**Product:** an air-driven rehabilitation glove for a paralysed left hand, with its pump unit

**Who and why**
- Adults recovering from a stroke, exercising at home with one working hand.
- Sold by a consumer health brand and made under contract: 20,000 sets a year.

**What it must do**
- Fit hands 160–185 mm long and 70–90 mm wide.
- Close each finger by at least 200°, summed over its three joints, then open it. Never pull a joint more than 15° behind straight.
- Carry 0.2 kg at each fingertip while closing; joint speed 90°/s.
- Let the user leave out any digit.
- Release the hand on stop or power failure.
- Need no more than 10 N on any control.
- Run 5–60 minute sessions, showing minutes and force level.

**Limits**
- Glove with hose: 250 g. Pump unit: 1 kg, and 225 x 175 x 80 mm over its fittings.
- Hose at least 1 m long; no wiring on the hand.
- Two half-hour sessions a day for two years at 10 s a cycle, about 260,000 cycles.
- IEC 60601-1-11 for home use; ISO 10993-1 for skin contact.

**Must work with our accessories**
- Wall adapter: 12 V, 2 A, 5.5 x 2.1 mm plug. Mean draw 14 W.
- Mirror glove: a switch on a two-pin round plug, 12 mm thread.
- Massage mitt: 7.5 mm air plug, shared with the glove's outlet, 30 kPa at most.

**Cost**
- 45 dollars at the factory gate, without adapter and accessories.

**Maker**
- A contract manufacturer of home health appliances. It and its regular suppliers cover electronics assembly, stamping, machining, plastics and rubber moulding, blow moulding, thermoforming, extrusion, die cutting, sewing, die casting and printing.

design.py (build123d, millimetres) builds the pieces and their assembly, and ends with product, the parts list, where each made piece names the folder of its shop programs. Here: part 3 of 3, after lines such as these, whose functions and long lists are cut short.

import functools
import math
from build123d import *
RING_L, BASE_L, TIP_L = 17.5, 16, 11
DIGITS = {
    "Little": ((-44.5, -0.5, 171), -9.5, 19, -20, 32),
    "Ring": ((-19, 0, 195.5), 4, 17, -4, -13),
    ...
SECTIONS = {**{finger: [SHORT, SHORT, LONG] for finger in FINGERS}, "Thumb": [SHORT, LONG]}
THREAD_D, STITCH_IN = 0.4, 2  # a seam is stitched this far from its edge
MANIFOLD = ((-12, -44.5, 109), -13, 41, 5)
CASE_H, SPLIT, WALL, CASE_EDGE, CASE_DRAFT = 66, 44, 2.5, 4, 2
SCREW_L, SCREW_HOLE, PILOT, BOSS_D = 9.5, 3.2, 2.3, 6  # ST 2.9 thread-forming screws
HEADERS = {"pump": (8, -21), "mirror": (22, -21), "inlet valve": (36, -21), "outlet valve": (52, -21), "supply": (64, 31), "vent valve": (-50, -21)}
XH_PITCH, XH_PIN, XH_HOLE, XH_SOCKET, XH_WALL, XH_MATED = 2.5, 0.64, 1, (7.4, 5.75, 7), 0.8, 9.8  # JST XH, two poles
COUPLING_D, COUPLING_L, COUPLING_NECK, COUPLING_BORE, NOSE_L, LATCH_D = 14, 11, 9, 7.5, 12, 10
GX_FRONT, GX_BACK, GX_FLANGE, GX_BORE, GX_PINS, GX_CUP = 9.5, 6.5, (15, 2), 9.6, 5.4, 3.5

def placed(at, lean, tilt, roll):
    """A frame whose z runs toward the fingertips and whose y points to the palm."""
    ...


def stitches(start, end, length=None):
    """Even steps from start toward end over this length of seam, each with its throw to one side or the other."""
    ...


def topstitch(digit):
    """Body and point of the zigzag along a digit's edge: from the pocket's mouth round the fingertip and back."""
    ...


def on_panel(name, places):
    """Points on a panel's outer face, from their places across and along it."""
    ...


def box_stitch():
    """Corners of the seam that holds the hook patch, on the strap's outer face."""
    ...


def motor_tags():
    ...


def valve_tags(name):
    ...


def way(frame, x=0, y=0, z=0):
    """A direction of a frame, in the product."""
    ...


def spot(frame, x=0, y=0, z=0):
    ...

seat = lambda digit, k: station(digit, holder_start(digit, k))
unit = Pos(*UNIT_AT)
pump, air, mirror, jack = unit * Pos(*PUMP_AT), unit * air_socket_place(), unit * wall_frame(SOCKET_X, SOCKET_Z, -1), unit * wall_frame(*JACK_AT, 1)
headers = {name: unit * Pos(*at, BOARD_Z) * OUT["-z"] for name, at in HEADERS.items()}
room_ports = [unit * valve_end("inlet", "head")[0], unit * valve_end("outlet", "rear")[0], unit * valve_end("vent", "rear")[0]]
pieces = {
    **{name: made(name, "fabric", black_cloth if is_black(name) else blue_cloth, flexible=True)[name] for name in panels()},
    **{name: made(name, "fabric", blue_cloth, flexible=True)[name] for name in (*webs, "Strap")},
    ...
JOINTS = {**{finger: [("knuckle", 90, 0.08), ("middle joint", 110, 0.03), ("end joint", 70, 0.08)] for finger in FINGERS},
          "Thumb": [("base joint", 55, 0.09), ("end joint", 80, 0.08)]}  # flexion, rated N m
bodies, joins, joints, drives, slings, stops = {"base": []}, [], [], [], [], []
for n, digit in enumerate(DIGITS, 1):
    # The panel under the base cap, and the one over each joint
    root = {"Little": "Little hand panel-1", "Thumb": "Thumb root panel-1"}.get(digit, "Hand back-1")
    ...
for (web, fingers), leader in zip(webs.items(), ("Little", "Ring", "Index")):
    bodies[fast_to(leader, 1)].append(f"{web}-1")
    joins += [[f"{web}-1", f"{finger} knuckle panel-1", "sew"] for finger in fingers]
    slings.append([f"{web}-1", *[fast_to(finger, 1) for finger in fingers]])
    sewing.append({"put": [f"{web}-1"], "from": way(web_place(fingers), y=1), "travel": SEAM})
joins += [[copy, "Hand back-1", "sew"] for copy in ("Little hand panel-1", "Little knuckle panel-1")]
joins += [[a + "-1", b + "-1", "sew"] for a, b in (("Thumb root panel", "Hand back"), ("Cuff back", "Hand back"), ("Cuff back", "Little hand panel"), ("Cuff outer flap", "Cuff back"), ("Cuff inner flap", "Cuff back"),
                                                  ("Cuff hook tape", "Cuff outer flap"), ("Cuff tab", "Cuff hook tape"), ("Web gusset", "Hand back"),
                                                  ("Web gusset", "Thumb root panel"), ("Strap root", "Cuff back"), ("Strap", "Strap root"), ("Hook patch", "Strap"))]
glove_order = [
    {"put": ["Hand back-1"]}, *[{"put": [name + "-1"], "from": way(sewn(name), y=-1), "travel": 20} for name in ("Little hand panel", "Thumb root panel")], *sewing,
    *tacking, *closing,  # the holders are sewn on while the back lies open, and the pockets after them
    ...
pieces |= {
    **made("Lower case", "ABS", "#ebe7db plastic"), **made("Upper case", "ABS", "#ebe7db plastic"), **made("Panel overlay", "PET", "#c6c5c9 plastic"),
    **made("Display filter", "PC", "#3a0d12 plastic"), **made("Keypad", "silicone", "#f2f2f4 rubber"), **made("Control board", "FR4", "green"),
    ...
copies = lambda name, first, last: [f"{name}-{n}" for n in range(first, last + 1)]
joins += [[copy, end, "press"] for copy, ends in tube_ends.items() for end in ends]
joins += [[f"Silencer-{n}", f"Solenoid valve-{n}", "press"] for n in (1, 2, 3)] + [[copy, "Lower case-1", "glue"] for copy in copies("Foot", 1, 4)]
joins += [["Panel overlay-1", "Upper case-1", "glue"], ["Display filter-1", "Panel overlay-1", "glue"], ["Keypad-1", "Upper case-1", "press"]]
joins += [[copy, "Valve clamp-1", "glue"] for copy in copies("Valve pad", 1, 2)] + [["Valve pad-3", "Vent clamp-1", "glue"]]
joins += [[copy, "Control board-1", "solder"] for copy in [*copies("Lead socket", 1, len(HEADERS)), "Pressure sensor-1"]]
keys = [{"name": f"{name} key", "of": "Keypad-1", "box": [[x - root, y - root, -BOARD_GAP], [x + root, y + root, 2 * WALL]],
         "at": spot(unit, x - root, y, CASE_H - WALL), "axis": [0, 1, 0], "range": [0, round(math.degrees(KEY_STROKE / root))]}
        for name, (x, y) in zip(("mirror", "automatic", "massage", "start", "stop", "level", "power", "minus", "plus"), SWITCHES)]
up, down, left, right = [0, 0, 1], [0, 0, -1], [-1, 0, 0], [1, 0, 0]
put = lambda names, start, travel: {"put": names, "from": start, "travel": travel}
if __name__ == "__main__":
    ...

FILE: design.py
    unit_order = [
        {"put": ["Lower case-1"]}, put(copies("Foot", 1, 4), down, 10),
        put(["Mirror socket-1"], way(mirror, z=-1), 15), put(["Panel nut-2"], way(mirror, z=1), 12),
        put(["DC jack-1"], way(jack, z=1), 16), put(["Jack nut-1"], way(jack, z=-1), 14),
        put(copies("Sleeve", 1, 4), up, 45), put(["Pump head-1", "Pump motor-1", "Pump bracket-1"], up, 45),
        put(copies("Washer", 1, 2), up, 45), put(copies("Screw", 1, 2), up, 45),
        *[{"put": [f"{name}-{n}"], "path": [[0, 0, lift], [0, aside, 0], [0, 0, 45]]} for name, lift in (("Washer", 2), ("Screw", SCREW_L + 0.5)) for n, aside in ((3, 3), (4, -3))],
        {"group": "valves", "steps": [
            {"put": ["Tee-1"]}, put(["Link tube-2"], right, 12), put(["Sensor tee-1"], right, 12), put(["Link tube-3"], left, 12), put(["Tee-2"], left, 12),
            put(["Link tube-4"], up, 12), put(["Relief valve-1"], up, 12), put(["Link tube-5"], left, 12), put(["Solenoid valve-3"], left, 12), put(["Socket tube-1"], [0, -1, 0], 12),
            put(["Vacuum tube-1", "Link tube-1"], [0, 1, 0], 12), put(copies("Solenoid valve", 1, 2), [0, 1, 0], 12),
            *[put([f"Silencer-{n}"], way(port, z=1), 12) for n, port in enumerate(room_ports, 1)]]},
        put(["@valves"], up, 50),
        {"group": "clamp", "steps": [{"put": ["Valve clamp-1"]}, put(copies("Valve pad", 1, 2), down, 5)]}, put(["@clamp"], up, 35),
        {"group": "vent clamp", "steps": [{"put": ["Vent clamp-1"]}, put(["Valve pad-3"], down, 5)]}, put(["@vent clamp"], up, 35), put(copies("Screw", 5, 8), up, 35),
        put(["Panel nut-1"], up, 45), put(["Air socket-1"], way(air, z=1), 25),  # the socket goes through its nut into the tube
        *[{"put": [f"{name} tube-1"], "in_place": "threaded"} for name in ("Pump inlet", "Pump outlet")],
        {"group": "board", "steps": [{"put": ["Control board-1"]}, put([*copies("Lead socket", 1, len(HEADERS)), "Pressure sensor-1"], down, 8)]},
        {"group": "lid", "steps": [{"put": ["Upper case-1"]}, put(["Display filter-1"], up, 5), put(["Panel overlay-1"], up, 5), put(["Keypad-1"], down, 30),
                                   put(["@board"], down, 20), put(copies("Screw", 9, 12), down, 25), put(copies("Lead plug", 1, len(HEADERS)), down, 10)]},
        {"put": ["Sensor tube-1"], "in_place": "threaded"}, put(["@lid"], up, 30), put(copies("Screw", 13, 16), down, 55),
        put(["Air plug-1"], way(air, z=1), 15), {"put": ["Supply hose-1"], "in_place": "threaded"},
    ]

    # Electrics. A 12 V, 2 A wall adapter feeds the DC jack; on the board it passes a 2 A fuse and a series diode.
    #   Drives' 12 V rail, 1.3 A running, through the high-side switch Q2: pump motor (0.8 A; Q4, pump lead), and inlet, outlet and vent valves
    #   (0.17 A each; Q5 to Q7, valve leads), each with its flyback diode.
    #   5 V rail from U1, 60 mA: microcontroller, stop latch, pressure sensor, three digits, buzzer (Q3), nine keys, and the mirror glove's switch (mirror lead, GX12 socket).
    #   The start key sets the latch U6, which turns Q2 on. The stop and power keys clear it whatever the microcontroller does, and so cut the drives.
    #   Vent valve at rest: the glove is open to the room, so a stop or a power cut lets off pressure and vacuum alike. Pulled, it joins the glove to the line.
    #   Inlet and outlet valves at rest: the pump draws from the line and the hand opens. Both pulled: it blows into the line and the hand closes.
    #   A valve is pulled in at full voltage for 0.1 s and then held on pulses of 50% at 20 kHz or more, from the timer output that drives its transistor.
    #   The pump is pulsed so that the sensor follows a ramp of 1 s or more to the level set, -70 to 130 kPa (30 at most for the massage mitt): this sets
    #   force and speed, however many stopcocks are open; at that level the pump pauses. The relief valve backs this up at 160 kPa. The glove itself carries no wire.
    leads = {  # the points of a slack loop, which lets the lid lift until the plugs can be pulled; then both terminals and the direction into them
        "pump": ([(4, -20, 35), (-12, -24, 35), (-34, -28, 37), (-40, -19, 34), (-22, -14, 27), (12, -13, 26), (25, 2, 30)], [(pump * Pos(*tag)).position for tag in motor_tags()], [-1, 0, 0]),
        "mirror": ([(23, -26, 37), (34, -50, 39), (58, -60, 39), (67, -52, 38), (54, -44, 36), (36, -43, 26), (26, -48, 17)], [(mirror * Pos(side * GX_PINS / 2, 0, -WALL - GX_BACK - GX_CUP)).position for side in (-1, 1)], way(mirror, z=1)),
        "inlet valve": ([(38, -26, 34), (52, -44, 28), (70, -48, 26), (74, -35, 26), (56, -22, 27), (40, -6, 33)], [(unit * Pos(tag)).position for tag in valve_tags("inlet")], down),
        "outlet valve": ([(55, -26, 37), (72, -34, 40), (86, -22, 40), (88, 5, 34), (83, 28, 33), (72, 31, 32)], [(unit * Pos(tag)).position for tag in valve_tags("outlet")], down),
        "vent valve": ([(-54, -21, 35), (-70, -18, 33), (-86, -28, 35), (-82, -46, 37), (-68, -44, 36), (-60, -36, 32)], [(unit * Pos(tag)).position for tag in valve_tags("vent")], down),
        "supply": ([(67, 27, 38), (79, 15, 43), (90, 26, 45), (88, 42, 41), (73, 45, 30), (60, 45, 31)], [(jack * Pos(side * 1.5, 0, -13)).position for side in (1, -1)], way(jack, z=1)),
    }
    cables = [{"d": 1.4, "finish": colour, "through": [["base", spot(headers[name], side * XH_PITCH / 2, 0, XH_MATED), down],
                                                       *[["base", spot(unit, x + side, y, z + side)] for x, y, z in via], ["base", spot(Pos(end)), heading]]}
              for name, (via, ends, heading) in leads.items() for side, colour, end in zip((-1, 1), ("red rubber", "black rubber"), ends)]
    corners, blue_thread, black_thread = box_stitch(), "#0b3488 fabric", "#38383c fabric"
    on_hand = lambda points: [("base", point) for point in points]
    seams = [(blue_thread, topstitch(digit)) for digit in DIGITS] + [(blue_thread, on_hand(side)) for side in zip(corners, corners[1:] + corners[:1])]
    seams += [(blue_thread, on_hand(on_panel("Hand back", [(x, throw - STITCH_IN / 2) for x, throw in stitches(-32, 44)]))),
              (black_thread, on_hand(on_panel("Cuff back", [(x, 2 * STITCH_IN) for x in range(-30, 31, 6)])))]
    cables += [{"d": THREAD_D, "finish": colour, "through": [[body, spot(point)] for body, point in points]} for colour, points in seams]

    grip = {f"{digit.lower()} {name}": angle for digit in DIGITS for (name, *_), angle in zip(JOINTS[digit], (27, 47) if digit == "Thumb" else (60, 70, 50))}
    release = dict.fromkeys(grip, 0)
    pinch = {joint: angle for joint, angle in grip.items() if joint.startswith(("thumb", "index"))} | {"index knuckle": 45, "index middle joint": 80}  # its web holds that knuckle back
    shut, reopen = (dict.fromkeys(("little stopcock", "ring stopcock", "middle stopcock"), angle) for angle in (90, 0))
    fingertips = {digit: seat(digit, len(SECTIONS[digit]) - 1) for digit in DIGITS}
    product = {
        "name": "Pneumatic hand rehabilitation glove", "yearly": 20000,
        "pieces": pieces, "bodies": bodies, "joins": joins, "joints": joints, "stops": stops, "drives": drives, "slings": slings, "limbs": keys, "cables": cables,
        "bends": [["Strap-1", copy] for copy in ("Wearer's thumb phalanx-1", "Middle holder-7")],  # in a fist, thumb and index finger press the strap aside
        "order": [*unit_order, {"group": "glove", "steps": glove_order}, {"put": ["@glove"], "from": way(placed(*MANIFOLD), x=1), "travel": 12}],
        "tools": [{"on": f"Tip cap-{n}", "at": spot(fingertips[digit], z=TIP_L), "payload_kg": 0.2} for n, digit in enumerate(DIGITS, 1)],
        "show": [{"move": grip, "seconds": 1.5}, {"move": release, "seconds": 1.3}, {"move": shut, "seconds": 0.5},
                 {"move": pinch, "seconds": 1.3}, {"move": release, "seconds": 1.1}, {"move": reopen, "seconds": 0.5}],
        "stands": False, "mounted": ["Wearer's arm-1"],
        "spec": {
            "grams": 220 + 800,
            "volts": 12, "watts": 14,  # the mean of 16 W closing and 12 W opening, while the valves pull in
            "flows": [{"of": "air", "bar": 1.3, "in": spot(air, z=-COUPLING_NECK), "out": spot(fingertips[digit], z=4),
                       "open": {f"{digit.lower()} stopcock": 0}, "shut": {f"{digit.lower()} stopcock": 90}, "bore": 2} for digit in DIGITS],
        },
    }
